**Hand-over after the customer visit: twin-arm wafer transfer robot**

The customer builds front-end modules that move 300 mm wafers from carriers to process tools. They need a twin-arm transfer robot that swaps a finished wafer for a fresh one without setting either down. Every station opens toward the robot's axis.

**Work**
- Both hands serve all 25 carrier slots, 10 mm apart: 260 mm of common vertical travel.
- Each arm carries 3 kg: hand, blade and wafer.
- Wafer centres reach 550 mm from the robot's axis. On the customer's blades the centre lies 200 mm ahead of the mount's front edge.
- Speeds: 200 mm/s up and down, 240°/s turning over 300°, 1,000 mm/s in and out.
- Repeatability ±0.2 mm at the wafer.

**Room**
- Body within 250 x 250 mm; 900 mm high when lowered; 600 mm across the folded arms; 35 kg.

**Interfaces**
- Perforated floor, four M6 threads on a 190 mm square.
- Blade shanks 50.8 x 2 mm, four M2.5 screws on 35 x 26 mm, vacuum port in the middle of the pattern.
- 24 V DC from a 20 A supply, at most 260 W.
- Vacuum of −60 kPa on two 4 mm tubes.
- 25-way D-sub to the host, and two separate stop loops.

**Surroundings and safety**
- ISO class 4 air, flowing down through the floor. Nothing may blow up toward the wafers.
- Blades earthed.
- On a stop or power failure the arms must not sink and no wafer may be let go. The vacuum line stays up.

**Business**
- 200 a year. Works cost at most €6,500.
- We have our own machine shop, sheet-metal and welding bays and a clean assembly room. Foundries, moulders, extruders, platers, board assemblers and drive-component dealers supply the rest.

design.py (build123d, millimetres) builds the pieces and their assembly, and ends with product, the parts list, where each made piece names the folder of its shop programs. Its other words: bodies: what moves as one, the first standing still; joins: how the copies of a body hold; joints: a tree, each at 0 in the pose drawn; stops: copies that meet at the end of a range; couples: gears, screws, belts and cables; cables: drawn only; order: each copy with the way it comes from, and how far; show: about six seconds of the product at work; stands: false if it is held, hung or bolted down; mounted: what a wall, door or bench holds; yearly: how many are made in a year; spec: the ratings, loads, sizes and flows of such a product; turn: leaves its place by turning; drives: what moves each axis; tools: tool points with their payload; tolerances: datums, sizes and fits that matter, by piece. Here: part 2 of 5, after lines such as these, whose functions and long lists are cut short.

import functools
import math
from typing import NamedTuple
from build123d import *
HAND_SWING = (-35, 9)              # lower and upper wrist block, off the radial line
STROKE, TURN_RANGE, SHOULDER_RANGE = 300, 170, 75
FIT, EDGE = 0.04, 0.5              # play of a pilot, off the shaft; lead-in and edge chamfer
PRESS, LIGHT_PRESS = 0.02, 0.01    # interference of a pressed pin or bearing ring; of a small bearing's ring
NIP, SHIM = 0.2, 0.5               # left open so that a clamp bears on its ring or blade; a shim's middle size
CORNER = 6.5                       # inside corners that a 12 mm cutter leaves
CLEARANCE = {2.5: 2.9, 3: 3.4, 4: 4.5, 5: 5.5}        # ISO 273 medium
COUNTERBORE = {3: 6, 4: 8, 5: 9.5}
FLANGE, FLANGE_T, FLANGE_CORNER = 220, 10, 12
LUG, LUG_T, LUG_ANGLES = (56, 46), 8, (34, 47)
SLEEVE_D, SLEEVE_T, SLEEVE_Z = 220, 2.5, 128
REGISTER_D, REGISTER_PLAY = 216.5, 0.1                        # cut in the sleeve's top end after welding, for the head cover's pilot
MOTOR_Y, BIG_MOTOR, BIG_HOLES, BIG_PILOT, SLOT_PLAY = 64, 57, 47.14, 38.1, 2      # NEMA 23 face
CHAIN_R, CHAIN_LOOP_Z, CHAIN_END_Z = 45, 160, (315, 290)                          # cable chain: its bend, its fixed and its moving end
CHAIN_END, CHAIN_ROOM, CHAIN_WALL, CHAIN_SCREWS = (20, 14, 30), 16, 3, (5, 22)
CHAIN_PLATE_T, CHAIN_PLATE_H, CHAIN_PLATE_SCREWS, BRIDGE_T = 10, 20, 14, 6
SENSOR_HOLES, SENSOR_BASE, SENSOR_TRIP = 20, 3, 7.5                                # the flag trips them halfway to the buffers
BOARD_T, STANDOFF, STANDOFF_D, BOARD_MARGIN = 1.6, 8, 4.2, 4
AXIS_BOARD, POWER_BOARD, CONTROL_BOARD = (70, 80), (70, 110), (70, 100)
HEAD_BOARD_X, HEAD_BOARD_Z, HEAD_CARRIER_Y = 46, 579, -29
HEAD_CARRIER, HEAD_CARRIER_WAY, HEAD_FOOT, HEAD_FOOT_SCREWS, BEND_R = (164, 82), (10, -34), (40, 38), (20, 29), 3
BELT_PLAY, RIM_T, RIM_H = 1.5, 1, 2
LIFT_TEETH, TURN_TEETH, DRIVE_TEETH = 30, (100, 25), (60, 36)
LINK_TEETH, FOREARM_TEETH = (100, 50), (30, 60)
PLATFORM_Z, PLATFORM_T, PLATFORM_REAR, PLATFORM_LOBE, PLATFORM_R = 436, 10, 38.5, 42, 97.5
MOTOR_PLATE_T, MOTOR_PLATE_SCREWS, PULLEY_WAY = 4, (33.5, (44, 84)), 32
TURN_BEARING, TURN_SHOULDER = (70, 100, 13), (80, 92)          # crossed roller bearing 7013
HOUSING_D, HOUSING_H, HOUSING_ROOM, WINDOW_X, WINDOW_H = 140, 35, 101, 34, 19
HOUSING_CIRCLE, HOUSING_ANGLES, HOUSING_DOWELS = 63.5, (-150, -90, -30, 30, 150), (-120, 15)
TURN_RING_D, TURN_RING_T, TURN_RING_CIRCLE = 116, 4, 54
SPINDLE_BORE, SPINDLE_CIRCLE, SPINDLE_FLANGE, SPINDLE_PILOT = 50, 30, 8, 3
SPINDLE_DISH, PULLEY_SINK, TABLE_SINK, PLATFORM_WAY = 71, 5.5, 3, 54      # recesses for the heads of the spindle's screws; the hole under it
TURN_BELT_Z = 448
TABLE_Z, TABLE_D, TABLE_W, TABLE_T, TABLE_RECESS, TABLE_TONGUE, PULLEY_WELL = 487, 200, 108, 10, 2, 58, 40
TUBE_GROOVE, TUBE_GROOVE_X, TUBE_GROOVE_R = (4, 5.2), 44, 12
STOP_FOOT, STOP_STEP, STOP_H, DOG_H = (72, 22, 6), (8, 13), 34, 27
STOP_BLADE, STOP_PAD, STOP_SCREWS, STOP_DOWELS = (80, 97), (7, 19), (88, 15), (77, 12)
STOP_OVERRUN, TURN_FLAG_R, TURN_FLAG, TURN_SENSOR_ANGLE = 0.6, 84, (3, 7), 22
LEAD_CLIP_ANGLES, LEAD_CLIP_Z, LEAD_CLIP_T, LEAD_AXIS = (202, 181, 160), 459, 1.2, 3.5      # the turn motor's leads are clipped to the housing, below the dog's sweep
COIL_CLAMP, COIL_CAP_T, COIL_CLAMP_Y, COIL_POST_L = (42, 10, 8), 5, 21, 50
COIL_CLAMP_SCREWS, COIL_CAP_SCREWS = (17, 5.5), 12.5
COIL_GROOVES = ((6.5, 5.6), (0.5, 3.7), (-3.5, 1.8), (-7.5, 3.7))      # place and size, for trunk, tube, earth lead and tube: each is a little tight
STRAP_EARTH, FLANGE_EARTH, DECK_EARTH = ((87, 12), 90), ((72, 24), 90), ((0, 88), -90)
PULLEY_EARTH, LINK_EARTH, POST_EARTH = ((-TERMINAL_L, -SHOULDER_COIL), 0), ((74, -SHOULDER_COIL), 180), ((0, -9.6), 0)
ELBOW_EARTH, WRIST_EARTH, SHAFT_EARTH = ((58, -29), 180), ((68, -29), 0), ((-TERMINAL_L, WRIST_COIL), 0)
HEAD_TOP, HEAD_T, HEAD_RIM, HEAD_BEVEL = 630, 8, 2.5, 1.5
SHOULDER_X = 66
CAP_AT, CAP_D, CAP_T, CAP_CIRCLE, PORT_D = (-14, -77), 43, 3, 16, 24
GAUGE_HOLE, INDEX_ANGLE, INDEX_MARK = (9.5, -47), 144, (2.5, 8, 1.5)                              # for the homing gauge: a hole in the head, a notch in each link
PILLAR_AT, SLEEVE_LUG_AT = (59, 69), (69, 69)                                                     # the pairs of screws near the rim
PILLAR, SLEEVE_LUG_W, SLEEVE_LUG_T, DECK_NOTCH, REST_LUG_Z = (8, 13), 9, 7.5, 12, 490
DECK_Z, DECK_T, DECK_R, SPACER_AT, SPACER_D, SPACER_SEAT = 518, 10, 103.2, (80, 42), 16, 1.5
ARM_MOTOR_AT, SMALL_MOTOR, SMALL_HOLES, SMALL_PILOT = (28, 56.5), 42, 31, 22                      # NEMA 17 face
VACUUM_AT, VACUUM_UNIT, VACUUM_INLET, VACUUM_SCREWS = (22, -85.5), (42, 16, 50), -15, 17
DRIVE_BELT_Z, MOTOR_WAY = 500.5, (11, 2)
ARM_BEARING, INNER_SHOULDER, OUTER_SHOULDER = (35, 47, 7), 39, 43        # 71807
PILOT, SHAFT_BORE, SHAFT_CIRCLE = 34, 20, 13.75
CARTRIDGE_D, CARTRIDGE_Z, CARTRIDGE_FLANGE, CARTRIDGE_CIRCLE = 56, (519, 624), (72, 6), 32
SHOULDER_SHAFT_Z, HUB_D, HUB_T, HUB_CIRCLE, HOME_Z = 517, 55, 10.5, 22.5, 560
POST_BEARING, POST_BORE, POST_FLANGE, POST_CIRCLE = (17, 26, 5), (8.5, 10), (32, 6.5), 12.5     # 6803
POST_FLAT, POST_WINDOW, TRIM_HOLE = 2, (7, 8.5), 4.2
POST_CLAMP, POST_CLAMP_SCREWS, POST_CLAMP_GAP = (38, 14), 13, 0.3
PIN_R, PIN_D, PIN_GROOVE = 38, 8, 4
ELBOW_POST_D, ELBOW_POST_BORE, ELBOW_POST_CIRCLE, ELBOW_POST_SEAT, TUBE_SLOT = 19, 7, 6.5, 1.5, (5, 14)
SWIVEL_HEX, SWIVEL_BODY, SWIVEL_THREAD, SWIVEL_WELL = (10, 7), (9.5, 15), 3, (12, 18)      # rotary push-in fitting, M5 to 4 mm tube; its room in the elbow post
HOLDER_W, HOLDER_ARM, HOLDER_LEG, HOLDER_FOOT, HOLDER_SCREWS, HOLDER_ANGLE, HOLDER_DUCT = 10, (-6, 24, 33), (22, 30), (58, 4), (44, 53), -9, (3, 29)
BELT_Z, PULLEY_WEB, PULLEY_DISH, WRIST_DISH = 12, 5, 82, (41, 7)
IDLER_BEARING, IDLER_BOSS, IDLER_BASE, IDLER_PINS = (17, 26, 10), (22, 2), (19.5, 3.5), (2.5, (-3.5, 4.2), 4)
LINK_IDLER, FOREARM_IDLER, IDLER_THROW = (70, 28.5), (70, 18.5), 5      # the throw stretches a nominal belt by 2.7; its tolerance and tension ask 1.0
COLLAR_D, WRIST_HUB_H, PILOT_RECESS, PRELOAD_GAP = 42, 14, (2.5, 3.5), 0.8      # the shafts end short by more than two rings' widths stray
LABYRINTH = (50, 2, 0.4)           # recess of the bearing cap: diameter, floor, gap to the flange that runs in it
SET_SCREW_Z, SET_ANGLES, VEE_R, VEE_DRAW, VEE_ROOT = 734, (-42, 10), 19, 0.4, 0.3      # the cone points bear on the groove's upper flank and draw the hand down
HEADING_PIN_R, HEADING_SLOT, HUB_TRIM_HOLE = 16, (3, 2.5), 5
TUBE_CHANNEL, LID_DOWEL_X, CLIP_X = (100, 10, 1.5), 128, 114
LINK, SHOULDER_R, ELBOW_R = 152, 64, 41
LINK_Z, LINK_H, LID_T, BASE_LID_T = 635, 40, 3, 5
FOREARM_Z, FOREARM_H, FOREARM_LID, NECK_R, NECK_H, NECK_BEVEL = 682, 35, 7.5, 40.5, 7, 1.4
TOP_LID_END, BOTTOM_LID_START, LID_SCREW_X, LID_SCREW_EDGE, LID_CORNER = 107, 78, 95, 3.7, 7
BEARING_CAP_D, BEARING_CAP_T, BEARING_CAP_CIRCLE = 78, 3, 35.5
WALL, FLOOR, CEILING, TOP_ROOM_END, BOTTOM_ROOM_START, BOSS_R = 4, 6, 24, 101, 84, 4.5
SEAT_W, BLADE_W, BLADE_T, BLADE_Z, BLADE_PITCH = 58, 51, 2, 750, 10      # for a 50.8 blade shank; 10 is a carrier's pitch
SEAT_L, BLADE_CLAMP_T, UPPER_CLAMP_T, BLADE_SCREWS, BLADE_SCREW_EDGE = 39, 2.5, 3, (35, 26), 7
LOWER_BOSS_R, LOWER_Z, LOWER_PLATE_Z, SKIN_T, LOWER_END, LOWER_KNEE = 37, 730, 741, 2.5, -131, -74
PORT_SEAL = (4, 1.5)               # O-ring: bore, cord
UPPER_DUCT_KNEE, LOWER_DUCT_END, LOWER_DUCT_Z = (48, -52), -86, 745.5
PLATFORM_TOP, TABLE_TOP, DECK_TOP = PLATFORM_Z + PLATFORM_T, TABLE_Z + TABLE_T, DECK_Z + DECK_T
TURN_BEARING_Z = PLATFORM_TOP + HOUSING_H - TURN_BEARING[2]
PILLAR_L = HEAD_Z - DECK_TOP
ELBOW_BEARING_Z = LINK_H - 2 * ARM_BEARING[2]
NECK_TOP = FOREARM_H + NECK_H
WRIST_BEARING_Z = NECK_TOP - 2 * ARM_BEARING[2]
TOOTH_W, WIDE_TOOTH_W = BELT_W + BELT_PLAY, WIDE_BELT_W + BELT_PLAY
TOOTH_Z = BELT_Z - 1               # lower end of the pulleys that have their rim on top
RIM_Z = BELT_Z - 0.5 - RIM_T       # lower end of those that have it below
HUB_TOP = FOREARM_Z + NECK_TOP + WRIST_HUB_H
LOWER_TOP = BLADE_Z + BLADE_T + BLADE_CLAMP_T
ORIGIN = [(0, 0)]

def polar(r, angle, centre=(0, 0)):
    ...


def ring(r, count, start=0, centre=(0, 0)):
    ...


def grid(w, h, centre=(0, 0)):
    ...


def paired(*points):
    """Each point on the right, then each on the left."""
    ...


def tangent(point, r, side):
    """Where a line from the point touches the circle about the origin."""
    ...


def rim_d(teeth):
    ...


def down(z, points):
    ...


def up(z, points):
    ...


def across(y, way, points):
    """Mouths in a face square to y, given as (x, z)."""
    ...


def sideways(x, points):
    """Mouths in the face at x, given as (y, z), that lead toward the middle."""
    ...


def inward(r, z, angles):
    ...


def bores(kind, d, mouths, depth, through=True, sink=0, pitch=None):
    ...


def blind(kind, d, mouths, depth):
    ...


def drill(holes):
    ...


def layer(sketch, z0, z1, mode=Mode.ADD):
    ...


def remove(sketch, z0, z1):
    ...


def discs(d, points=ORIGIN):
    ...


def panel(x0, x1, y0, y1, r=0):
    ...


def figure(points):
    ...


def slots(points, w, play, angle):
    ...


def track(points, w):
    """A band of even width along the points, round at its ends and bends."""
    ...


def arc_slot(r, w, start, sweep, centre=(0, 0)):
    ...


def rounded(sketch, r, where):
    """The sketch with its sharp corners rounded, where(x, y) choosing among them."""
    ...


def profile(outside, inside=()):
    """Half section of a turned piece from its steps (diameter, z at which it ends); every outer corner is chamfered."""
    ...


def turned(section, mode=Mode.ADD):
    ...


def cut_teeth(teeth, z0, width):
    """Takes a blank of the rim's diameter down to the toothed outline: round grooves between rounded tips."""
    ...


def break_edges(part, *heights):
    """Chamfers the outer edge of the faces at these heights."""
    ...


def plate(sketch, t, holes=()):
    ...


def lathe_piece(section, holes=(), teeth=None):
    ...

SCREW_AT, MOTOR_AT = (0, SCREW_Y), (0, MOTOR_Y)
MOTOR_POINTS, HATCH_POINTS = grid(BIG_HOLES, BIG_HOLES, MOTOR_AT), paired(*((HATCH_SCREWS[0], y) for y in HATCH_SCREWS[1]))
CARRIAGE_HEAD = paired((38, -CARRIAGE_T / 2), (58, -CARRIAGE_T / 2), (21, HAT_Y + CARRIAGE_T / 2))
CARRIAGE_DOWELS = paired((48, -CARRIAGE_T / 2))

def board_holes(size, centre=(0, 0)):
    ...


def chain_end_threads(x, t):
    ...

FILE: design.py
CHAIN_PLATE_MOUNTS = bores("clear", 4, down(CHAIN_PLATE_T, paired((CHAIN_PLATE_SCREWS, CHAIN_PLATE_H / 2))), CHAIN_PLATE_T)
CHAIN_PLATE_HOLES = [*chain_end_threads(-CHAIN_R, CHAIN_PLATE_T), *CHAIN_PLATE_MOUNTS]


def make_chain_plate():
    return plate(panel(-CHAIN_R - CHAIN_END[0] / 2 - 1, CHAIN_PLATE_SCREWS + 8, 0, CHAIN_PLATE_H, 2), CHAIN_PLATE_T, CHAIN_PLATE_HOLES)


def board(size):
    return plate(panel(-size[0] / 2, size[0] / 2, -size[1] / 2, size[1] / 2), BOARD_T, bores("plain", 3.2, down(BOARD_T, board_holes(size)), BOARD_T))


def make_axis_board():
    return board(AXIS_BOARD)


def make_head_board():
    return board(AXIS_BOARD)


def make_power_board():
    return board(POWER_BOARD)


def make_control_board():
    return board(CONTROL_BOARD)


# ================================================================ turn
HOUSING_POINTS, HOUSING_PINS = [polar(HOUSING_CIRCLE, a) for a in HOUSING_ANGLES], [polar(HOUSING_CIRCLE, a) for a in HOUSING_DOWELS]
COIL_CLAMP_POINTS = paired((COIL_CLAMP_SCREWS[0], COIL_CLAMP_Y + COIL_CLAMP_SCREWS[1]))
PLATFORM_SCREWS = bores("counterbored", 5, down(PLATFORM_T, CARRIAGE_HEAD), PLATFORM_T, sink=5.5)
MOTOR_PLATE_POINTS, TURN_SENSORS = paired(*((MOTOR_PLATE_SCREWS[0], y) for y in MOTOR_PLATE_SCREWS[1])), (-90 - TURN_SENSOR_ANGLE, -90 + TURN_SENSOR_ANGLE)


def stop_seat(t, side):
    """Threads and dowel holes for a stop at the front (-1) or rear (1) of a plate."""
    at = lambda r, x: down(t, paired((x, side * r)))
    return [*bores("tapped", 5, at(*STOP_SCREWS), t), *bores("reamed", 4 - PRESS, at(*STOP_DOWELS), t)]


PLATFORM_HOLES = [*PLATFORM_SCREWS, *bores("tapped", 5, down(PLATFORM_T, HOUSING_POINTS), PLATFORM_T), *bores("reamed", 4 - PRESS, down(PLATFORM_T, HOUSING_PINS), PLATFORM_T),
                  *bores("reamed", 4, down(PLATFORM_T, CARRIAGE_DOWELS), PLATFORM_T), *bores("tapped", 4, down(PLATFORM_T, MOTOR_PLATE_POINTS), PLATFORM_T), *stop_seat(PLATFORM_T, -1),
                  *bores("tapped", 3, down(PLATFORM_T, [polar(TURN_FLAG_R + side * SENSOR_HOLES / 2, a) for a in TURN_SENSORS for side in (1, -1)]), PLATFORM_T),
                  *bores("tapped", 3, down(PLATFORM_T, [(x, -y) for x, y in COIL_CLAMP_POINTS]), PLATFORM_T)]


def make_lift_platform():
    lobes = (panel(-PLATFORM_REAR, PLATFORM_REAR, 0, FLANGE) + panel(-PLATFORM_LOBE, PLATFORM_LOBE, -FLANGE, 0)) & discs(2 * PLATFORM_R)
    with BuildPart() as part:
        layer(rounded(discs(HOUSING_D) + lobes, CORNER, lambda x, y: math.hypot(x, y) < HOUSING_D / 2 + 1), 0, PLATFORM_T)
        remove(discs(PLATFORM_WAY) + discs(PULLEY_WAY, [MOTOR_AT]), 0, PLATFORM_T)
        drill(PLATFORM_HOLES)
    return part.part


MOTOR_PLATE_HOLES = bores("countersunk", 4, down(MOTOR_PLATE_T, MOTOR_POINTS), MOTOR_PLATE_T)


def make_turn_motor_plate():
    """It slides under the platform to tension the belt; its screws are reached from below with the lift raised."""
    x = MOTOR_PLATE_SCREWS[0] + 6.5
    outline = panel(-x, x, MOTOR_Y - BIG_MOTOR / 2, FLANGE, 2) & discs(2 * PLATFORM_R - SLOT_PLAY / 2)
    return plate(outline - discs(BIG_PILOT + 0.3, [MOTOR_AT]) - slots(MOTOR_PLATE_POINTS, CLEARANCE[4], SLOT_PLAY, 90), MOTOR_PLATE_T, MOTOR_PLATE_HOLES)


STOP_WEDGE = (180 - TURN_RANGE - STOP_OVERRUN) / 2
either_side = lambda x, y: [(x, y), (x, -y)]
STOP_MOUNTS = bores("countersunk", 5, down(STOP_FOOT[2], either_side(*STOP_SCREWS)), STOP_FOOT[2])
STOP_POST_HOLES = [*STOP_MOUNTS, *bores("reamed", 4, down(STOP_FOOT[2], either_side(*STOP_DOWELS)), STOP_FOOT[2])]
STOP_DOG_HOLES = [*STOP_POST_HOLES, *blind("reamed", TURN_FLAG[0] - PRESS, down(DOG_H, [(TURN_FLAG_R, 0)]), TURN_FLAG[1])]


def stop_blade(height):
    """A foot and a wedge, x outward from the column's axis; the faces of post and dog meet a buffer flat."""
    face = [polar(STOP_PAD[0] / 2, STOP_WEDGE - 90, polar(r, STOP_WEDGE)) for r in STOP_BLADE]
    layer(panel(STOP_FOOT[0], FLANGE, -STOP_FOOT[1], STOP_FOOT[1], 2) & discs(2 * PLATFORM_R), 0, STOP_FOOT[2])
    layer(figure([*face, *((x, -y) for x, y in face[::-1])]), STOP_FOOT[2], height)


def make_stop_post():
    with BuildPart() as part:
        stop_blade(STOP_H)
        layer(panel(STOP_FOOT[0], FLANGE, -STOP_STEP[0], STOP_STEP[0]) & discs(2 * PLATFORM_R), STOP_FOOT[2], STOP_STEP[1])
        drill(STOP_POST_HOLES)
    return part.part


def make_stop_dog():
    """It hangs from the turntable; its pin passes a slot sensor before each end of the range."""
    with BuildPart() as part:
        stop_blade(DOG_H)
        remove(discs(PULLEY_WELL, either_side(*ARM_MOTOR_AT[::-1])), 0, STOP_FOOT[2])      # the arm motors' pulleys pass
        drill(STOP_DOG_HOLES)
    return part.part


HOUSING_TOP = HOUSING_H - NIP
TURN_HOUSING = profile([(HOUSING_D, HOUSING_TOP)], [(HOUSING_ROOM, WINDOW_H), (TURN_SHOULDER[1], HOUSING_H - TURN_BEARING[2]), (TURN_BEARING[1], HOUSING_TOP)])
HOUSING_SCREWS = bores("counterbored", 5, down(HOUSING_TOP, HOUSING_POINTS), HOUSING_TOP, sink=13)
TURN_HOUSING_HOLES = [*HOUSING_SCREWS, *blind("tapped", 3, down(HOUSING_TOP, ring(TURN_RING_CIRCLE, 6)), 8), *blind("reamed", 4, up(0, HOUSING_PINS), 9),
                      *blind("tapped", 3, inward(HOUSING_D / 2, LEAD_CLIP_Z - PLATFORM_TOP, LEAD_CLIP_ANGLES), 6)]


def make_turn_housing():
    with BuildPart() as part:
        turned(TURN_HOUSING)
        remove(panel(-WINDOW_X, WINDOW_X, 0, HOUSING_D), 0, WINDOW_H)      # way for the belt
        drill(TURN_HOUSING_HOLES)
    return part.part


TURN_RING = profile([(TURN_RING_D + 2, TURN_RING_T)], [(TURN_SHOULDER[1], TURN_RING_T)])
TURN_RING_HOLES = bores("countersunk", 3, down(TURN_RING_T, ring(TURN_RING_CIRCLE, 6)), TURN_RING_T)


def make_turn_bearing_ring():
    return lathe_piece(TURN_RING, TURN_RING_HOLES)


SPINDLE_L, SPINDLE_NOSE = SPINDLE_PILOT + TURN_BEARING[2] + SPINDLE_FLANGE, TURN_BEARING[0] - 2
SPINDLE = profile([(SPINDLE_NOSE - FIT, SPINDLE_PILOT + 0.5), (TURN_BEARING[0], SPINDLE_L - SPINDLE_FLANGE), (TURN_SHOULDER[0] - FIT, SPINDLE_L)], [(SPINDLE_BORE, SPINDLE_L)])
SPINDLE_HOLES = [*blind("tapped", 5, down(SPINDLE_L, ring(SPINDLE_CIRCLE, 6)), 11), *blind("tapped", 5, up(0, ring(SPINDLE_CIRCLE, 6, 30)), 11)]


def make_turn_spindle():
    return lathe_piece(SPINDLE, SPINDLE_HOLES)


TURN_PULLEY_H = TURN_BEARING_Z - TURN_BELT_Z + 1
TURN_PULLEY_WEB = TURN_PULLEY_H - SPINDLE_PILOT - NIP
TURN_PULLEY = profile([(rim_d(TURN_TEETH[0]) - 1, WIDE_TOOTH_W + RIM_T), (TURN_SHOULDER[0], TURN_PULLEY_H)], [(SPINDLE_DISH, PULLEY_SINK), (SPINDLE_BORE, TURN_PULLEY_WEB), (SPINDLE_NOSE, TURN_PULLEY_H)])
TURN_PULLEY_HOLES = bores("clear", 5, up(PULLEY_SINK, ring(SPINDLE_CIRCLE, 6, 30)), TURN_PULLEY_WEB - PULLEY_SINK)


def make_turn_pulley():
    return lathe_piece(TURN_PULLEY, TURN_PULLEY_HOLES, (TURN_TEETH[0], 0, WIDE_TOOTH_W))


COIL_CLAMP_W, COIL_CLAMP_T, COIL_CLAMP_H = COIL_CLAMP
COIL_WAYS = [hole for x, d in COIL_GROOVES for hole in bores("plain", d, down(COIL_CLAMP_H, [(x, 0)]), COIL_CLAMP_H)]
COIL_CLAMP_MOUNTS = bores("clear", 3, down(COIL_CLAMP_H, paired((COIL_CLAMP_SCREWS[0], -COIL_CLAMP_SCREWS[1]))), COIL_CLAMP_H)
COIL_CLAMP_HOLES = [*COIL_WAYS, *COIL_CLAMP_MOUNTS, *bores("tapped", 3, across(0, -1, paired((COIL_CAP_SCREWS, COIL_CLAMP_H / 2))), COIL_CLAMP_T)]
COIL_CAP_MOUNTS = bores("clear", 3, across(COIL_CAP_T, -1, paired((COIL_CAP_SCREWS, COIL_CLAMP_H / 2))), COIL_CAP_T)
COIL_CAP_HOLES = [*COIL_WAYS, *COIL_CAP_MOUNTS]


def make_coil_clamp():
    """One under the platform and one over the deck hold the ends of the coiled lines, so that no twist or weight reaches a plug."""
    return plate(panel(-COIL_CLAMP_W / 2, COIL_CLAMP_W / 2, -COIL_CLAMP_T, 0, 1), COIL_CLAMP_H, COIL_CLAMP_HOLES)


def make_coil_clamp_cap():
    return plate(panel(-COIL_CAP_SCREWS - 4, COIL_CAP_SCREWS + 4, 0, COIL_CAP_T, 1), COIL_CLAMP_H, COIL_CAP_HOLES)


# ================================================================ head
SHOULDERS, SPACERS, PILLARS = paired((SHOULDER_X, 0)), grid(2 * SPACER_AT[0], 2 * SPACER_AT[1]), grid(2 * PILLAR_AT[0], 2 * PILLAR_AT[1])
SLEEVE_LUGS, CLAMP_FACE = grid(2 * SLEEVE_LUG_AT[0], 2 * SLEEVE_LUG_AT[1]), SHOULDER_X + POST_BEARING[0] / 2 - POST_FLAT - POST_CLAMP_GAP
ARM_MOTORS, VACUUM_UNITS = paired(ARM_MOTOR_AT), paired(VACUUM_AT)
TABLE_SCREWS = bores("clear", 5, down(TABLE_T - TABLE_SINK, ring(SPINDLE_CIRCLE, 6)), TABLE_T - TABLE_SINK - TABLE_RECESS)
TABLE_HOLES = [*TABLE_SCREWS, *blind("seat", TURN_SHOULDER[0], up(0, ORIGIN), TABLE_RECESS), *bores("seat", POST_BEARING[0], down(TABLE_T, SHOULDERS), TABLE_T),
               *blind("seat", SPACER_D, down(TABLE_T, SPACERS), SPACER_SEAT), *bores("tapped", 5, down(TABLE_T - SPACER_SEAT, SPACERS), TABLE_T - SPACER_SEAT), *stop_seat(TABLE_T, 1),
               *(hole for x in (CLAMP_FACE, -CLAMP_FACE) for hole in blind("tapped", 5, sideways(x, paired((POST_CLAMP_SCREWS, TABLE_T / 2))), 12.5))]


def tube_groove(side):
    """It grips an arm's vacuum tube on its way from the front edge to the post, below the drive pulley."""
    x, r, w = side * TUBE_GROOVE_X, TUBE_GROOVE_R, TUBE_GROOVE[0]
    return track([(x, -TABLE_W), (x, -r)], w) + arc_slot(r, w, 90, side * 90, (x + side * r, -r)) + track([(x + side * r, 0), (side * SHOULDER_X, 0)], w)


def make_turntable():
    outline = (panel(-TABLE_D, TABLE_D, -TABLE_W / 2, TABLE_W / 2) + panel(-TABLE_TONGUE, TABLE_TONGUE, 0, TABLE_D)) & discs(TABLE_D)
    notch = POST_CLAMP[0] / 2 + CORNER - 0.5
    with BuildPart() as part:
        layer(rounded(outline, CORNER, lambda x, y: math.hypot(x, y) < TABLE_D / 2 - 1) - discs(SPINDLE_BORE), 0, TABLE_T)
        remove(discs(SPINDLE_DISH), TABLE_T - TABLE_SINK, TABLE_T)
        remove(discs(PULLEY_WELL, ARM_MOTORS), 0, TABLE_T)                 # an arm motor's pulley drops off its shaft into this
        for side in (1, -1):
            remove(panel(*sorted((side * CLAMP_FACE, side * TABLE_D)), -notch, notch, CORNER), 0, TABLE_T)
            remove(tube_groove(side), TABLE_T - TUBE_GROOVE[1], TABLE_T)
        drill(TABLE_HOLES)
    return part.part


POST_CLAMP_HOLES = bores("clear", 5, down(POST_CLAMP[1], paired((POST_CLAMP_SCREWS, 0))), POST_CLAMP[1])


def make_post_clamp():
    """It presses on the shoulder post's flat, 11 wide, with 8 kN: the post keeps its heading up to 40 N m."""
    return plate(panel(-POST_CLAMP[0] / 2, POST_CLAMP[0] / 2, -TABLE_T / 2, TABLE_T / 2), POST_CLAMP[1], POST_CLAMP_HOLES)


SPACER_L = DECK_Z - TABLE_TOP + 2 * SPACER_SEAT
SPACER = profile([(SPACER_D - FIT, SPACER_L)], [(CLEARANCE[5], SPACER_L)])


def make_deck_spacer():
    return lathe_piece(SPACER)


DECK_SCREWS = bores("clear", 5, down(DECK_T, SPACERS), DECK_T - SPACER_SEAT)
PILLAR_FOOT_SCREWS = bores("clear", 4, up(0, PILLARS), DECK_T)
VACUUM_UNIT_SCREWS = bores("counterbored", 3, up(0, [(x + side * VACUUM_SCREWS, y) for x, y in VACUUM_UNITS for side in (1, -1)]), DECK_T, sink=3.5)
ARM_MOTOR_SINK = 5.5               # deep enough for a key over the turntable
DECK_HOLES = [*DECK_SCREWS, *PILLAR_FOOT_SCREWS, *VACUUM_UNIT_SCREWS, *bores("seat", CARTRIDGE_D, down(DECK_T, SHOULDERS), DECK_T), *blind("seat", SPACER_D, up(0, SPACERS), SPACER_SEAT),
              *bores("tapped", 4, down(DECK_T, [p for at in SHOULDERS for p in ring(CARTRIDGE_CIRCLE, 4, 45, at)]), DECK_T),
              *bores("tapped", 4, down(DECK_T, paired((HEAD_FOOT_SCREWS[0], HEAD_CARRIER_Y - HEAD_FOOT_SCREWS[1]))), DECK_T),
              *bores("tapped", 3, down(DECK_T, [*COIL_CLAMP_POINTS, DECK_EARTH[0]]), DECK_T), *bores("plain", 9, down(DECK_T, VACUUM_UNITS), DECK_T)]


def make_deck():
    with BuildPart() as part:
        layer(discs(2 * DECK_R) - discs(SPINDLE_BORE), 0, DECK_T)
        for x, y in SLEEVE_LUGS:                                           # the sleeve's lugs pass when it is let down
            remove(track([(x, y), (2 * x, 2 * y)], DECK_NOTCH), 0, DECK_T)
        for motor, shoulder in zip(ARM_MOTORS, SHOULDERS):                 # slots along the belt, to tension it
            angle, screws = math.degrees(math.atan2(motor[1], motor[0] - shoulder[0])), grid(SMALL_HOLES, SMALL_HOLES, motor)
            remove(slots([motor], SMALL_PILOT + 0.4, SLOT_PLAY, angle) + slots(screws, CLEARANCE[3], SLOT_PLAY, angle), 0, DECK_T)
            remove(slots(screws, COUNTERBORE[3] + 0.5, SLOT_PLAY, angle), 0, ARM_MOTOR_SINK)
            way = [motor, (motor[0], 2 * DECK_R)]                          # without its pulley, the motor slides out to the rear under the head cover
            remove(track(way, MOTOR_WAY[0]), 0, DECK_T)
            remove(track(way, SMALL_PILOT + 0.4), DECK_T - MOTOR_WAY[1], DECK_T)
        drill(DECK_HOLES)
    return part.part


PILLAR_HOLES = [*blind("tapped", 4, up(0, ORIGIN), 12), *blind("tapped", 3, down(PILLAR_L, ORIGIN), 9.5)]


def make_pillar():
    return plate(panel(-PILLAR[0] / 2, PILLAR[0] / 2, -PILLAR[1] / 2, PILLAR[1] / 2), PILLAR_L, PILLAR_HOLES)


HEAD_SCREWS, SLEEVE_SCREWS = (bores("countersunk", 3, down(HEAD_T, points), HEAD_T) for points in (PILLARS, SLEEVE_LUGS))
HEAD_HOLES = [*HEAD_SCREWS, *SLEEVE_SCREWS, *bores("seat", CARTRIDGE_D, up(0, SHOULDERS), HEAD_T), *bores("tapped", 2.5, down(HEAD_T, ring(CAP_CIRCLE, 4, 0, CAP_AT)), HEAD_T),
              *blind("reamed", 3, down(HEAD_T, [GAUGE_HOLE]), 5)]
SLEEVE_IN, SLEEVE_L, REGISTER_L = SLEEVE_D - 2 * SLEEVE_T, HEAD_TOP - HEAD_RIM - SLEEVE_Z, HEAD_T - HEAD_RIM


def make_head_cover():
    with BuildPart() as part:
        layer(discs(REGISTER_D - REGISTER_PLAY), 0, REGISTER_L)
        layer(discs(SLEEVE_D), REGISTER_L, HEAD_T)
        chamfer(part.edges().sort_by(Axis.Z)[0], EDGE)
        chamfer(part.edges().sort_by(Axis.Z)[-1], HEAD_BEVEL)
        remove(discs(PORT_D, [CAP_AT]), 0, HEAD_T)
        for at, tail in zip(SHOULDERS, (180, 0)):                          # stop grooves under the links
            remove(arc_slot(PIN_R, PIN_D + 1.5, tail - SHOULDER_RANGE - 2, 2 * SHOULDER_RANGE + 4, at), HEAD_T - PIN_GROOVE, HEAD_T)
        drill(HEAD_HOLES)
    return part.part


SLEEVE = [(d / 2, z) for d, z in ((SLEEVE_D, 0), (SLEEVE_D, SLEEVE_L), (REGISTER_D, SLEEVE_L), (REGISTER_D, SLEEVE_L - REGISTER_L), (SLEEVE_IN, SLEEVE_L - REGISTER_L), (SLEEVE_IN, 0))]


def make_sleeve():
    """End face, register and lugs are turned after welding, true to the bore's far end: the head cover centres and squares it."""
    return lathe_piece(SLEEVE)


SLEEVE_LUG_R = math.hypot(*SLEEVE_LUG_AT)
SLEEVE_LUG_HOLES = bores("tapped", 3, down(SLEEVE_LUG_T, [(SLEEVE_LUG_R, 0)]), SLEEVE_LUG_T)


def lug_outline():
    return track([(SLEEVE_LUG_R, 0), (SLEEVE_D, 0)], SLEEVE_LUG_W) & discs(SLEEVE_IN)


def make_sleeve_lug():
    """The sleeve hangs by four of these."""
    return plate(lug_outline(), SLEEVE_LUG_T, SLEEVE_LUG_HOLES)


def make_rest_lug():
    """Unscrewed with the lift down, the sleeve is let down until four of these rest on the top ring, clear of the plugs on the panel;
    the lift then raises the head out of it."""
    return plate(lug_outline(), LUG_T)


CAP_HOLES = bores("countersunk", 2.5, down(CAP_T, ring(CAP_CIRCLE, 4)), CAP_T)


def make_service_cap():
    return plate(discs(CAP_D), CAP_T, CAP_HOLES)


# ================================================================ shoulder
CARTRIDGE_L, CARTRIDGE_FOOT = CARTRIDGE_Z[1] - CARTRIDGE_Z[0], DECK_TOP - CARTRIDGE_Z[0]
SHOULDER_BEARING_Z = (CARTRIDGE_Z[0] + 1, CARTRIDGE_Z[1] - 1 - ARM_BEARING[2])
CARTRIDGE = profile([(CARTRIDGE_D - FIT, CARTRIDGE_FOOT), (CARTRIDGE_FLANGE[0], CARTRIDGE_FOOT + CARTRIDGE_FLANGE[1]), (CARTRIDGE_D - FIT, CARTRIDGE_L)],
                    [(ARM_BEARING[1] - PRESS, ARM_BEARING[2] + 1), (OUTER_SHOULDER, CARTRIDGE_L - ARM_BEARING[2] - 1), (ARM_BEARING[1] - PRESS, CARTRIDGE_L)])
CARTRIDGE_SCREWS = bores("clear", 4, down(CARTRIDGE_FOOT + CARTRIDGE_FLANGE[1], ring(CARTRIDGE_CIRCLE, 4, 45)), CARTRIDGE_FLANGE[1])
CARTRIDGE_HOLES = [*CARTRIDGE_SCREWS, *bores("tapped", 8, inward(CARTRIDGE_D / 2, HOME_Z - CARTRIDGE_Z[0], [180]), (CARTRIDGE_D - OUTER_SHOULDER) / 2, pitch=1)]


def make_shoulder_housing():
    return lathe_piece(CARTRIDGE, CARTRIDGE_HOLES)


HUB_FACE = LINK_Z - SHOULDER_SHAFT_Z
SHOULDER_SHAFT_L = HUB_FACE + 3
SHOULDER_SHAFT = profile([(PILOT - FIT, 3.5), (ARM_BEARING[0] - LIGHT_PRESS, SHOULDER_BEARING_Z[1] - 1 - SHOULDER_SHAFT_Z), (ARM_BEARING[0] + LIGHT_PRESS, CARTRIDGE_Z[1] - 1 - SHOULDER_SHAFT_Z),
                          (INNER_SHOULDER, HUB_FACE - HUB_T), (HUB_D, HUB_FACE), (PILOT - FIT, SHOULDER_SHAFT_L)],
                         [(SHAFT_BORE, SHOULDER_SHAFT_L - POST_BEARING[2] - 1), (POST_BEARING[1] - 2, SHOULDER_SHAFT_L - POST_BEARING[2]), (POST_BEARING[1] + LIGHT_PRESS, SHOULDER_SHAFT_L)])      # the post bearing slides in
SHOULDER_SHAFT_HOLES = [*bores("tapped", 4, down(HUB_FACE, ring(HUB_CIRCLE, 6, 30)), HUB_T), *blind("tapped", 4, up(0, ring(SHAFT_CIRCLE, 4, 45)), 11),
                        *blind("flat", 8, inward(ARM_BEARING[0] / 2, HOME_Z - SHOULDER_SHAFT_Z, [180]), 3)]      # the mark that the home sensor reads


def make_shoulder_shaft():
    return lathe_piece(SHOULDER_SHAFT, SHOULDER_SHAFT_HOLES)


DRIVE_PULLEY_Z = DRIVE_BELT_Z - 1
DRIVE_PULLEY_H, DRIVE_PULLEY_WEB = SHOULDER_BEARING_Z[0] - SHIM - DRIVE_PULLEY_Z, SHOULDER_SHAFT_Z - DRIVE_PULLEY_Z
DRIVE_PULLEY = profile([(rim_d(DRIVE_TEETH[0]), WIDE_TOOTH_W + RIM_T), (INNER_SHOULDER, DRIVE_PULLEY_H)], [(SHAFT_BORE - 2, DRIVE_PULLEY_WEB), (PILOT, DRIVE_PULLEY_H)])
DRIVE_PULLEY_HOLES = bores("counterbored", 4, up(0, ring(SHAFT_CIRCLE, 4, 45)), DRIVE_PULLEY_WEB, sink=4.5)


def make_drive_pulley():
    return lathe_piece(DRIVE_PULLEY, DRIVE_PULLEY_HOLES, (DRIVE_TEETH[0], 0, WIDE_TOOTH_W))


POST_FACE, POST_SEAT = LINK_Z + RIM_Z - TABLE_Z, SHOULDER_SHAFT_Z + SHOULDER_SHAFT_L - TABLE_Z
SHOULDER_POST = profile([(POST_BEARING[0] - FIT, POST_SEAT - POST_BEARING[2] - 2), (POST_BEARING[0] + LIGHT_PRESS, POST_SEAT), (POST_BEARING[0] + 2.5, POST_FACE - POST_FLANGE[1]), (POST_FLANGE[0], POST_FACE), (POST_BEARING[0] - FIT, POST_FACE + 3)],
                        [(POST_BORE[0], POST_FACE + 3)])
POST_WAY = blind("eased", POST_BORE[1], down(POST_FACE + 3, ORIGIN), POST_FACE // 2)
SHOULDER_POST_HOLES = [*bores("tapped", 3, down(POST_FACE, ring(POST_CIRCLE, 4, 45)), POST_FLANGE[1]),
                       *bores("plain", POST_WINDOW[0], inward(POST_BEARING[0] / 2, POST_WINDOW[1], [180]), (POST_BEARING[0] - POST_BORE[0]) / 2 + 2)]      # the vacuum tube enters here


def make_shoulder_post():
    with BuildPart() as part:
        turned(SHOULDER_POST)
        remove(panel(POST_BEARING[0] / 2 - POST_FLAT, POST_FLANGE[0], -POST_FLANGE[0], POST_FLANGE[0]), 0, TABLE_T)      # flat for the clamp
        drill([*POST_WAY, *SHOULDER_POST_HOLES])
    return part.part


SHOULDER_PULLEY = profile([(rim_d(LINK_TEETH[0]), RIM_T + TOOTH_W)], [(POST_BEARING[0], PULLEY_WEB), (PULLEY_DISH, RIM_T + TOOTH_W)])
SHOULDER_PULLEY_SCREWS = bores("plain", TRIM_HOLE, down(PULLEY_WEB, ring(POST_CIRCLE, 4, 45)), PULLEY_WEB)      # it turns over half a tooth either way, to aim the line of reach
SHOULDER_PULLEY_HOLES = [*SHOULDER_PULLEY_SCREWS, *bores("tapped", 3, down(PULLEY_WEB, [PULLEY_EARTH[0]]), PULLEY_WEB)]


def make_shoulder_pulley():
    return lathe_piece(SHOULDER_PULLEY, SHOULDER_PULLEY_HOLES, (LINK_TEETH[0], RIM_T, TOOTH_W))


# ================================================================ links
def link_outline(near_r, inset=0):
    """From the near axis to the far one, round at both ends."""
    slant = math.degrees(math.acos((near_r - ELBOW_R) / LINK))
    a, b = polar(near_r - inset, slant), polar(ELBOW_R - inset, slant, (LINK, 0))
    with BuildSketch(mode=Mode.PRIVATE) as sketch:
        with BuildLine():
            Line(b, a)
            ThreePointArc(a, (inset - near_r, 0), (a[0], -a[1]))
            Line((a[0], -a[1]), (b[0], -b[1]))
            ThreePointArc((b[0], -b[1]), (LINK + ELBOW_R - inset, 0), b)
        make_face()
    return sketch.sketch

def between(x0, x1):
    return panel(x0, x1, -LINK, LINK)


def lid_points(near_r, *places):
    """Screws just inside both edges, at these x."""
    slant = math.acos((near_r - ELBOW_R) / LINK)
    return [(x, side * round((near_r - LID_SCREW_EDGE - x * math.cos(slant)) / math.sin(slant), 1)) for x in places for side in (1, -1)]


def room(near_r, x0, x1, screws):
    """A pocket inside the walls, with a boss at each lid screw; the two at its inner end fill its corners."""
    (x, y), end = lid_points(near_r, LID_SCREW_X)[0], x0 if x0 > 0 else x1
    corners = [panel(*sorted((x, 2 * end - x)), *sorted((side * (y - BOSS_R), side * LINK))) for side in (1, -1)]
    pocket = (link_outline(near_r, WALL) & between(x0, x1)) - discs(2 * BOSS_R, screws) - corners
    return rounded(pocket, BOSS_R, lambda x, y: True)


def idler_screw(at):
    return at[0] + IDLER_THROW, at[1]


LINK_TOP_POINTS, FOREARM_TOP_POINTS = lid_points(SHOULDER_R, 0, LID_SCREW_X), lid_points(ELBOW_R, 0, LID_SCREW_X)
TIP_POINT = (LINK + ELBOW_R - LID_SCREW_EDGE, 0)
LINK_BOTTOM_POINTS, FOREARM_BOTTOM_POINTS = lid_points(SHOULDER_R, LID_SCREW_X, LINK + 6) + [TIP_POINT], lid_points(ELBOW_R, LID_SCREW_X, LINK)
BEARING_CAP_POINTS = ring(BEARING_CAP_CIRCLE, 6, 0, (LINK, 0))
LID_DOWELS = lid_points(SHOULDER_R, LID_DOWEL_X)
LINK_SCREWS = bores("countersunk", 4, down(FLOOR, ring(HUB_CIRCLE, 6, 30)), FLOOR)
LINK_HOLES = [*LINK_SCREWS, *bores("seat", PILOT, up(0, ORIGIN), FLOOR), *bores("reamed", PIN_D - PRESS, up(0, [(-PIN_R, 0)]), FLOOR),
              *blind("seat", ARM_BEARING[1] - PRESS, down(LINK_H, [(LINK, 0)]), LINK_H - ELBOW_BEARING_Z + SHIM), *blind("tapped", 2.5, down(LINK_H, BEARING_CAP_POINTS), 6.5),
              *blind("tapped", 2.5, down(LINK_H - LID_T, LINK_TOP_POINTS) + up(BASE_LID_T, LINK_BOTTOM_POINTS), 6.5), *blind("reamed", 3 - PRESS, up(BASE_LID_T, LID_DOWELS), 6),
              *bores("tapped", 4, down(FLOOR + IDLER_BOSS[1], [idler_screw(LINK_IDLER)]), FLOOR + IDLER_BOSS[1]), *bores("tapped", 3, down(FLOOR, [LINK_EARTH[0]]), FLOOR)]


def hollow_link(near_r, height, top_screws, bottom_screws, bottom_lid, idler):
    """Open at the top over the near axis and at the bottom under the far one; the belt runs from one room to the other."""
    remove(between(BOTTOM_LID_START, 2 * LINK), 0, bottom_lid)
    top_room, (x, y) = room(near_r, -LINK, TOP_ROOM_END, top_screws), idler_screw(idler)
    remove(top_room, FLOOR + IDLER_BOSS[1], height)
    shelf = panel(x - IDLER_BOSS[0] / 2, LINK, y - IDLER_BOSS[0] / 2, LINK, IDLER_BOSS[0] / 2)      # under the idler
    remove(rounded(top_room - shelf, BOSS_R, lambda x, y: True), FLOOR, FLOOR + IDLER_BOSS[1])
    remove(room(near_r, BOTTOM_ROOM_START, 2 * LINK, bottom_screws), bottom_lid, CEILING)
    remove(discs(OUTER_SHOULDER, [(LINK, 0)]), CEILING, 2 * height)


def make_lower_link():
    with BuildPart() as part:
        layer(link_outline(SHOULDER_R), 0, LINK_H)
        break_edges(part, 0, LINK_H)
        remove(between(-LINK, TOP_LID_END), LINK_H - LID_T, LINK_H)
        hollow_link(SHOULDER_R, LINK_H, LINK_TOP_POINTS, LINK_BOTTOM_POINTS + LID_DOWELS, BASE_LID_T, LINK_IDLER)
        remove(track([polar(SHOULDER_R - INDEX_MARK[2] + INDEX_MARK[0] / 2, INDEX_ANGLE), polar(LINK, INDEX_ANGLE)], INDEX_MARK[0]), 0, INDEX_MARK[1])
        drill(LINK_HOLES)
    return part.part


LINK_LID_HOLES = bores("countersunk", 2.5, down(LID_T, LINK_TOP_POINTS), LID_T)


def make_link_top_lid():
    return plate(link_outline(SHOULDER_R) & between(-LINK, TOP_LID_END - 0.3), LID_T, LINK_LID_HOLES)


ELBOW_POST_POINTS = ring(ELBOW_POST_CIRCLE, 3)
BASE_LID_SCREWS = bores("countersunk", 2.5, up(0, LINK_BOTTOM_POINTS), BASE_LID_T)
ELBOW_POST_SCREWS = bores("countersunk", 3, up(0, [(LINK + x, y) for x, y in ELBOW_POST_POINTS]), BASE_LID_T - ELBOW_POST_SEAT)
BASE_LID_HOLES = [*BASE_LID_SCREWS, *ELBOW_POST_SCREWS, *blind("seat", ELBOW_POST_D, down(BASE_LID_T, [(LINK, 0)]), ELBOW_POST_SEAT),
                  *bores("reamed", 3, down(BASE_LID_T, LID_DOWELS), BASE_LID_T)]      # the dowels centre the elbow post


def make_link_bottom_lid():
    with BuildPart() as part:
        layer(link_outline(SHOULDER_R) & between(BOTTOM_LID_START + 0.3, 2 * LINK), 0, BASE_LID_T)
        break_edges(part, 0, BASE_LID_T)
        remove(track([(TUBE_CHANNEL[0], 0), (LINK, 0)], TUBE_CHANNEL[1]), BASE_LID_T - TUBE_CHANNEL[2], BASE_LID_T)      # the tube passes well under the elbow pulley
        drill(BASE_LID_HOLES)
    return part.part


FOREARM_RECESS, HUB_RECESS = PILOT_RECESS
FOREARM_SCREWS = bores("clear", 4, down(FLOOR, ring(SHAFT_CIRCLE, 6)), FLOOR - FOREARM_RECESS)
FOREARM_HOLES = [*FOREARM_SCREWS, *blind("seat", PILOT, up(0, ORIGIN), FOREARM_RECESS), *bores("plain", SHAFT_BORE, down(FLOOR, ORIGIN), FLOOR - FOREARM_RECESS),
                 *blind("seat", ARM_BEARING[1] - PRESS, down(NECK_TOP, [(LINK, 0)]), NECK_TOP - WRIST_BEARING_Z + SHIM), *blind("tapped", 2.5, down(NECK_TOP, BEARING_CAP_POINTS), 6.5),
                 *blind("tapped", 2.5, down(FOREARM_H, FOREARM_TOP_POINTS) + up(LID_T, FOREARM_BOTTOM_POINTS), 6.5),
                 *bores("tapped", 3, down(FLOOR, [*(polar(r, HOLDER_ANGLE) for r in HOLDER_SCREWS), ELBOW_EARTH[0], WRIST_EARTH[0]]), FLOOR),
                 *bores("tapped", 4, down(FLOOR + IDLER_BOSS[1], [idler_screw(FOREARM_IDLER)]), FLOOR + IDLER_BOSS[1])]


def make_forearm():
    with BuildPart() as part:
        layer(link_outline(ELBOW_R), 0, FOREARM_H)
        break_edges(part, 0, FOREARM_H)
        layer(discs(2 * NECK_R, [(LINK, 0)]), FOREARM_H, NECK_TOP)
        chamfer(part.edges().sort_by(Axis.Z)[-1], NECK_BEVEL)
        hollow_link(ELBOW_R, FOREARM_H, FOREARM_TOP_POINTS, FOREARM_BOTTOM_POINTS, LID_T, FOREARM_IDLER)
        drill(FOREARM_HOLES)
    return part.part


FOREARM_LID_HOLES = bores("countersunk", 2.5, down(FOREARM_LID, FOREARM_TOP_POINTS), FOREARM_LID)


def make_forearm_lid():
    with BuildPart() as part:
        layer(rounded(link_outline(ELBOW_R) & between(-LINK, TOP_LID_END), LID_CORNER, lambda x, y: x > LID_SCREW_X), 0, FOREARM_LID)
        break_edges(part, 0, FOREARM_LID)
        remove(link_outline(ELBOW_R, 2 * WALL + 1) & panel(-LINK, TOP_ROOM_END, WALL * 2 + 1 - ELBOW_R, ELBOW_R - WALL * 2 - 1, CORNER), 0, FOREARM_LID - LID_T)
        drill(FOREARM_LID_HOLES)
    return part.part


WRIST_LID_HOLES = bores("countersunk", 2.5, up(0, FOREARM_BOTTOM_POINTS), LID_T)


def make_forearm_bottom_lid():
    return plate(link_outline(ELBOW_R) & between(BOTTOM_LID_START + 0.3, 2 * LINK), LID_T, WRIST_LID_HOLES)


# ================================================================ elbow and wrist
def toothed_shaft(teeth, bearing_z, length, *dish):
    """A hollow shaft for a pair of arm bearings, with its pulley at the lower end."""
    seat = bearing_z - TOOTH_Z
    return profile([(rim_d(teeth), TOOTH_W + RIM_T), (INNER_SHOULDER, seat), (ARM_BEARING[0], seat + 2 * ARM_BEARING[2] - 0.5), (PILOT - FIT, length)], [*dish, (SHAFT_BORE, length)])


ELBOW_SHAFT_L, WRIST_SHAFT_L = FOREARM_Z + FOREARM_RECESS - LINK_Z - TOOTH_Z - PRELOAD_GAP, NECK_TOP + HUB_RECESS - TOOTH_Z - PRELOAD_GAP      # short, so that the screws preload the pair
ELBOW_SHAFT, WRIST_SHAFT = toothed_shaft(LINK_TEETH[1], ELBOW_BEARING_Z, ELBOW_SHAFT_L), toothed_shaft(FOREARM_TEETH[1], WRIST_BEARING_Z, WRIST_SHAFT_L, WRIST_DISH)
ELBOW_SHAFT_HOLES = blind("tapped", 4, down(ELBOW_SHAFT_L, ring(SHAFT_CIRCLE, 6)), 10)
WRIST_SHAFT_HOLES = [*blind("tapped", 4, down(WRIST_SHAFT_L, ring(SHAFT_CIRCLE, 8)), 11),      # the spare four turn the hub by half a tooth; its wide holes trim the rest
                     *blind("tapped", 3, up(WRIST_DISH[1], [SHAFT_EARTH[0]]), 6.5)]


def make_elbow_shaft():
    return lathe_piece(ELBOW_SHAFT, ELBOW_SHAFT_HOLES, (LINK_TEETH[1], 0, TOOTH_W))


def make_wrist_shaft():
    return lathe_piece(WRIST_SHAFT, WRIST_SHAFT_HOLES, (FOREARM_TEETH[1], 0, TOOTH_W))


COLLAR_H = FOREARM_Z - LINK_Z - LINK_H
SEAL_Z, SEAL_D = LABYRINTH[1] + LABYRINTH[2], LABYRINTH[0] - 2 * LABYRINTH[2]
COLLAR = profile([(INNER_SHOULDER, 1), (COLLAR_D, SEAL_Z), (SEAL_D, COLLAR_H)], [(PILOT, COLLAR_H)])


def make_elbow_collar():
    return lathe_piece(COLLAR)


BEARING_CAP = profile([(ARM_BEARING[1], NIP), (BEARING_CAP_D, BEARING_CAP_T)], [(OUTER_SHOULDER, LABYRINTH[1]), (LABYRINTH[0], BEARING_CAP_T)])
BEARING_CAP_HOLES = bores("countersunk", 2.5, down(BEARING_CAP_T, ring(BEARING_CAP_CIRCLE, 6)), BEARING_CAP_T)


def make_bearing_cap():
    return lathe_piece(BEARING_CAP, BEARING_CAP_HOLES)


ELBOW_POST_Z = BASE_LID_T - ELBOW_POST_SEAT
ELBOW_POST_RIM = FOREARM_Z - LINK_Z + RIM_Z - ELBOW_POST_Z
ELBOW_POST_L = ELBOW_POST_RIM + RIM_T + TOOTH_W
ELBOW_POST = profile([(ELBOW_POST_D - FIT, ELBOW_POST_RIM), (rim_d(FOREARM_TEETH[0]), ELBOW_POST_L)], [(ELBOW_POST_BORE, ELBOW_POST_L)])
ELBOW_POST_WELL = blind("eased", SWIVEL_WELL[0], down(ELBOW_POST_L, ORIGIN), SWIVEL_WELL[1])
ELBOW_POST_HOLES = [*blind("tapped", 3, up(0, ELBOW_POST_POINTS), 8), *blind("tapped", 3, down(ELBOW_POST_L, [POST_EARTH[0]]), 6.5)]


def make_elbow_post():
    with BuildPart() as part:
        turned(ELBOW_POST)
        cut_teeth(FOREARM_TEETH[0], ELBOW_POST_RIM + RIM_T, TOOTH_W)
        remove(panel(-ELBOW_POST_D, 0, -TUBE_SLOT[0] / 2, TUBE_SLOT[0] / 2), 0, TUBE_SLOT[1])      # the vacuum tube enters here
        drill([*ELBOW_POST_WELL, *ELBOW_POST_HOLES])
    return part.part


HOLDER_MOUNTS = bores("clear", 3, down(HOLDER_FOOT[1], [(x, 0) for x in HOLDER_SCREWS]), HOLDER_FOOT[1])
HOLDER_PORT = sideways(HOLDER_LEG[1], [(0, HOLDER_DUCT[1])])
HOLDER_HOLES = [*HOLDER_MOUNTS, *blind("plain", HOLDER_DUCT[0], HOLDER_PORT, HOLDER_LEG[1]), *blind("tapped", 5, HOLDER_PORT, 5), *blind("tapped", 5, up(HOLDER_ARM[1], ORIGIN), 4)]


def make_swivel_holder():
    """It stands in the forearm and hangs the elbow's rotary fitting into the post; a duct leads from that to the forearm's tube."""
    (tip, under, top), (near, far), (toe, foot) = HOLDER_ARM, HOLDER_LEG, HOLDER_FOOT
    outline = figure([(near, 0), (toe, 0), (toe, foot), (far, foot), (far, top), (tip, top), (tip, under), (near, under)])
    with BuildPart() as part:
        extrude(Plane.XZ * rounded(outline, 2.2, lambda x, y: (x, y) in ((near, under), (far, foot))), amount=HOLDER_W / 2, both=True)
        drill(HOLDER_HOLES)
    return part.part


ECCENTRIC_H = IDLER_BASE[1] + IDLER_BEARING[2]
ECCENTRIC = profile([IDLER_BASE, (IDLER_BEARING[0], ECCENTRIC_H)])
IDLER_SCREW = bores("clear", 4, down(ECCENTRIC_H, [(IDLER_THROW, 0)]), ECCENTRIC_H)
ECCENTRIC_HOLES = [*IDLER_SCREW, *blind("plain", IDLER_PINS[0], down(ECCENTRIC_H, either_side(*IDLER_PINS[1])), IDLER_PINS[2])]      # a pin spanner from above turns it by these


def make_idler_eccentric():
    return lathe_piece(ECCENTRIC, ECCENTRIC_HOLES)


VEE_Z, HUB_R = SET_SCREW_Z - VEE_DRAW - FOREARM_Z - NECK_TOP, (COLLAR_D - FIT) / 2
HUB_VEE = [(r, VEE_Z + side * (r - VEE_R)) for side, radii in ((-1, (HUB_R, VEE_R + VEE_ROOT)), (1, (VEE_R + VEE_ROOT, HUB_R))) for r in radii]
WRIST_HUB = profile([(INNER_SHOULDER, 1), (COLLAR_D, SEAL_Z), (SEAL_D, SEAL_Z + 1), (2 * HUB_R, WRIST_HUB_H)], [(PILOT, HUB_RECESS), (0, WRIST_HUB_H)])
HUB_SINK, HUB_SEAL = 4.5, (6, 1.5)      # O-ring: bore, cord
HUB_SCREWS = bores("plain", HUB_TRIM_HOLE, down(WRIST_HUB_H - HUB_SINK, ring(SHAFT_CIRCLE, 4, 45)), WRIST_HUB_H - HUB_SINK - HUB_RECESS)
WRIST_HUB_HOLES = [*blind("flat", COUNTERBORE[4], down(WRIST_HUB_H, ring(SHAFT_CIRCLE, 4, 45)), HUB_SINK), *HUB_SCREWS,
                   *blind("flat", HUB_SEAL[0] + 2 * HUB_SEAL[1], down(WRIST_HUB_H, ORIGIN), 0.8 * HUB_SEAL[1]), *bores("tapped", 5, up(HUB_RECESS, ORIGIN), WRIST_HUB_H - HUB_RECESS - 0.8 * HUB_SEAL[1]),
                   *blind("reamed", HEADING_SLOT[0] - PRESS, down(WRIST_HUB_H, [(HEADING_PIN_R, 0)]), 6)]


def make_wrist_hub():
    with BuildPart() as part:
        turned(WRIST_HUB)
        turned(HUB_VEE, Mode.SUBTRACT)
        drill(WRIST_HUB_HOLES)
    return part.part


# ================================================================ hands
def blade_points(x, end):
    return grid(*BLADE_SCREWS, (x, end + BLADE_SCREW_EDGE + BLADE_SCREWS[1] / 2))


def port(x, end):
    return x, end + BLADE_SCREW_EDGE + BLADE_SCREWS[1] / 2


def seal_recess(mouths):
    """It grips the O-ring's rim and squeezes it by a fifth."""
    return blind("flat", PORT_SEAL[0] + 2 * PORT_SEAL[1] - 0.1, mouths, 0.8 * PORT_SEAL[1])


def set_angles(hand):
    return [SET_ANGLES[hand] + 120 * k for k in range(3)]


def boss_holes(r, z0, hand):
    """Seat for the wrist hub, and its three set screws."""
    return [*blind("seat", COLLAR_D, up(0, ORIGIN), HUB_TOP - z0), *blind("flat", 5, inward(r, SET_SCREW_Z - z0, set_angles(hand)), r - 30),
            *bores("tapped", 4, inward(30, SET_SCREW_Z - z0, set_angles(hand)), 30 - COLLAR_D / 2)]


def heading_slot(hand, z0):
    """The hub's pin meets one end of it at the working heading, and the other when the hand is stowed."""
    remove(arc_slot(HEADING_PIN_R, HEADING_SLOT[0] + 0.05, 0, -HAND_SWING[hand]), HUB_TOP - z0, HUB_TOP - z0 + HEADING_SLOT[1])


def lower_outline():
    outer, inner, seat = -SHOULDER_X - SEAT_W / 2, -SHOULDER_X + SEAT_W / 2, LOWER_END + SEAT_L
    leg = figure([tangent((outer, LOWER_KNEE), LOWER_BOSS_R, -1), (outer, LOWER_KNEE), (outer, LOWER_END), (inner, LOWER_END), (inner, seat), tangent((inner, seat), LOWER_BOSS_R, 1)])
    return rounded(leg + discs(2 * LOWER_BOSS_R), CORNER, lambda x, y: seat - 1 < y < -LOWER_BOSS_R - 1)


LOWER_H, LOWER_PORT, LOWER_DROP = LOWER_TOP - SKIN_T - LOWER_Z, port(-SHOULDER_X, LOWER_END), (-SHOULDER_X, LOWER_DUCT_END)
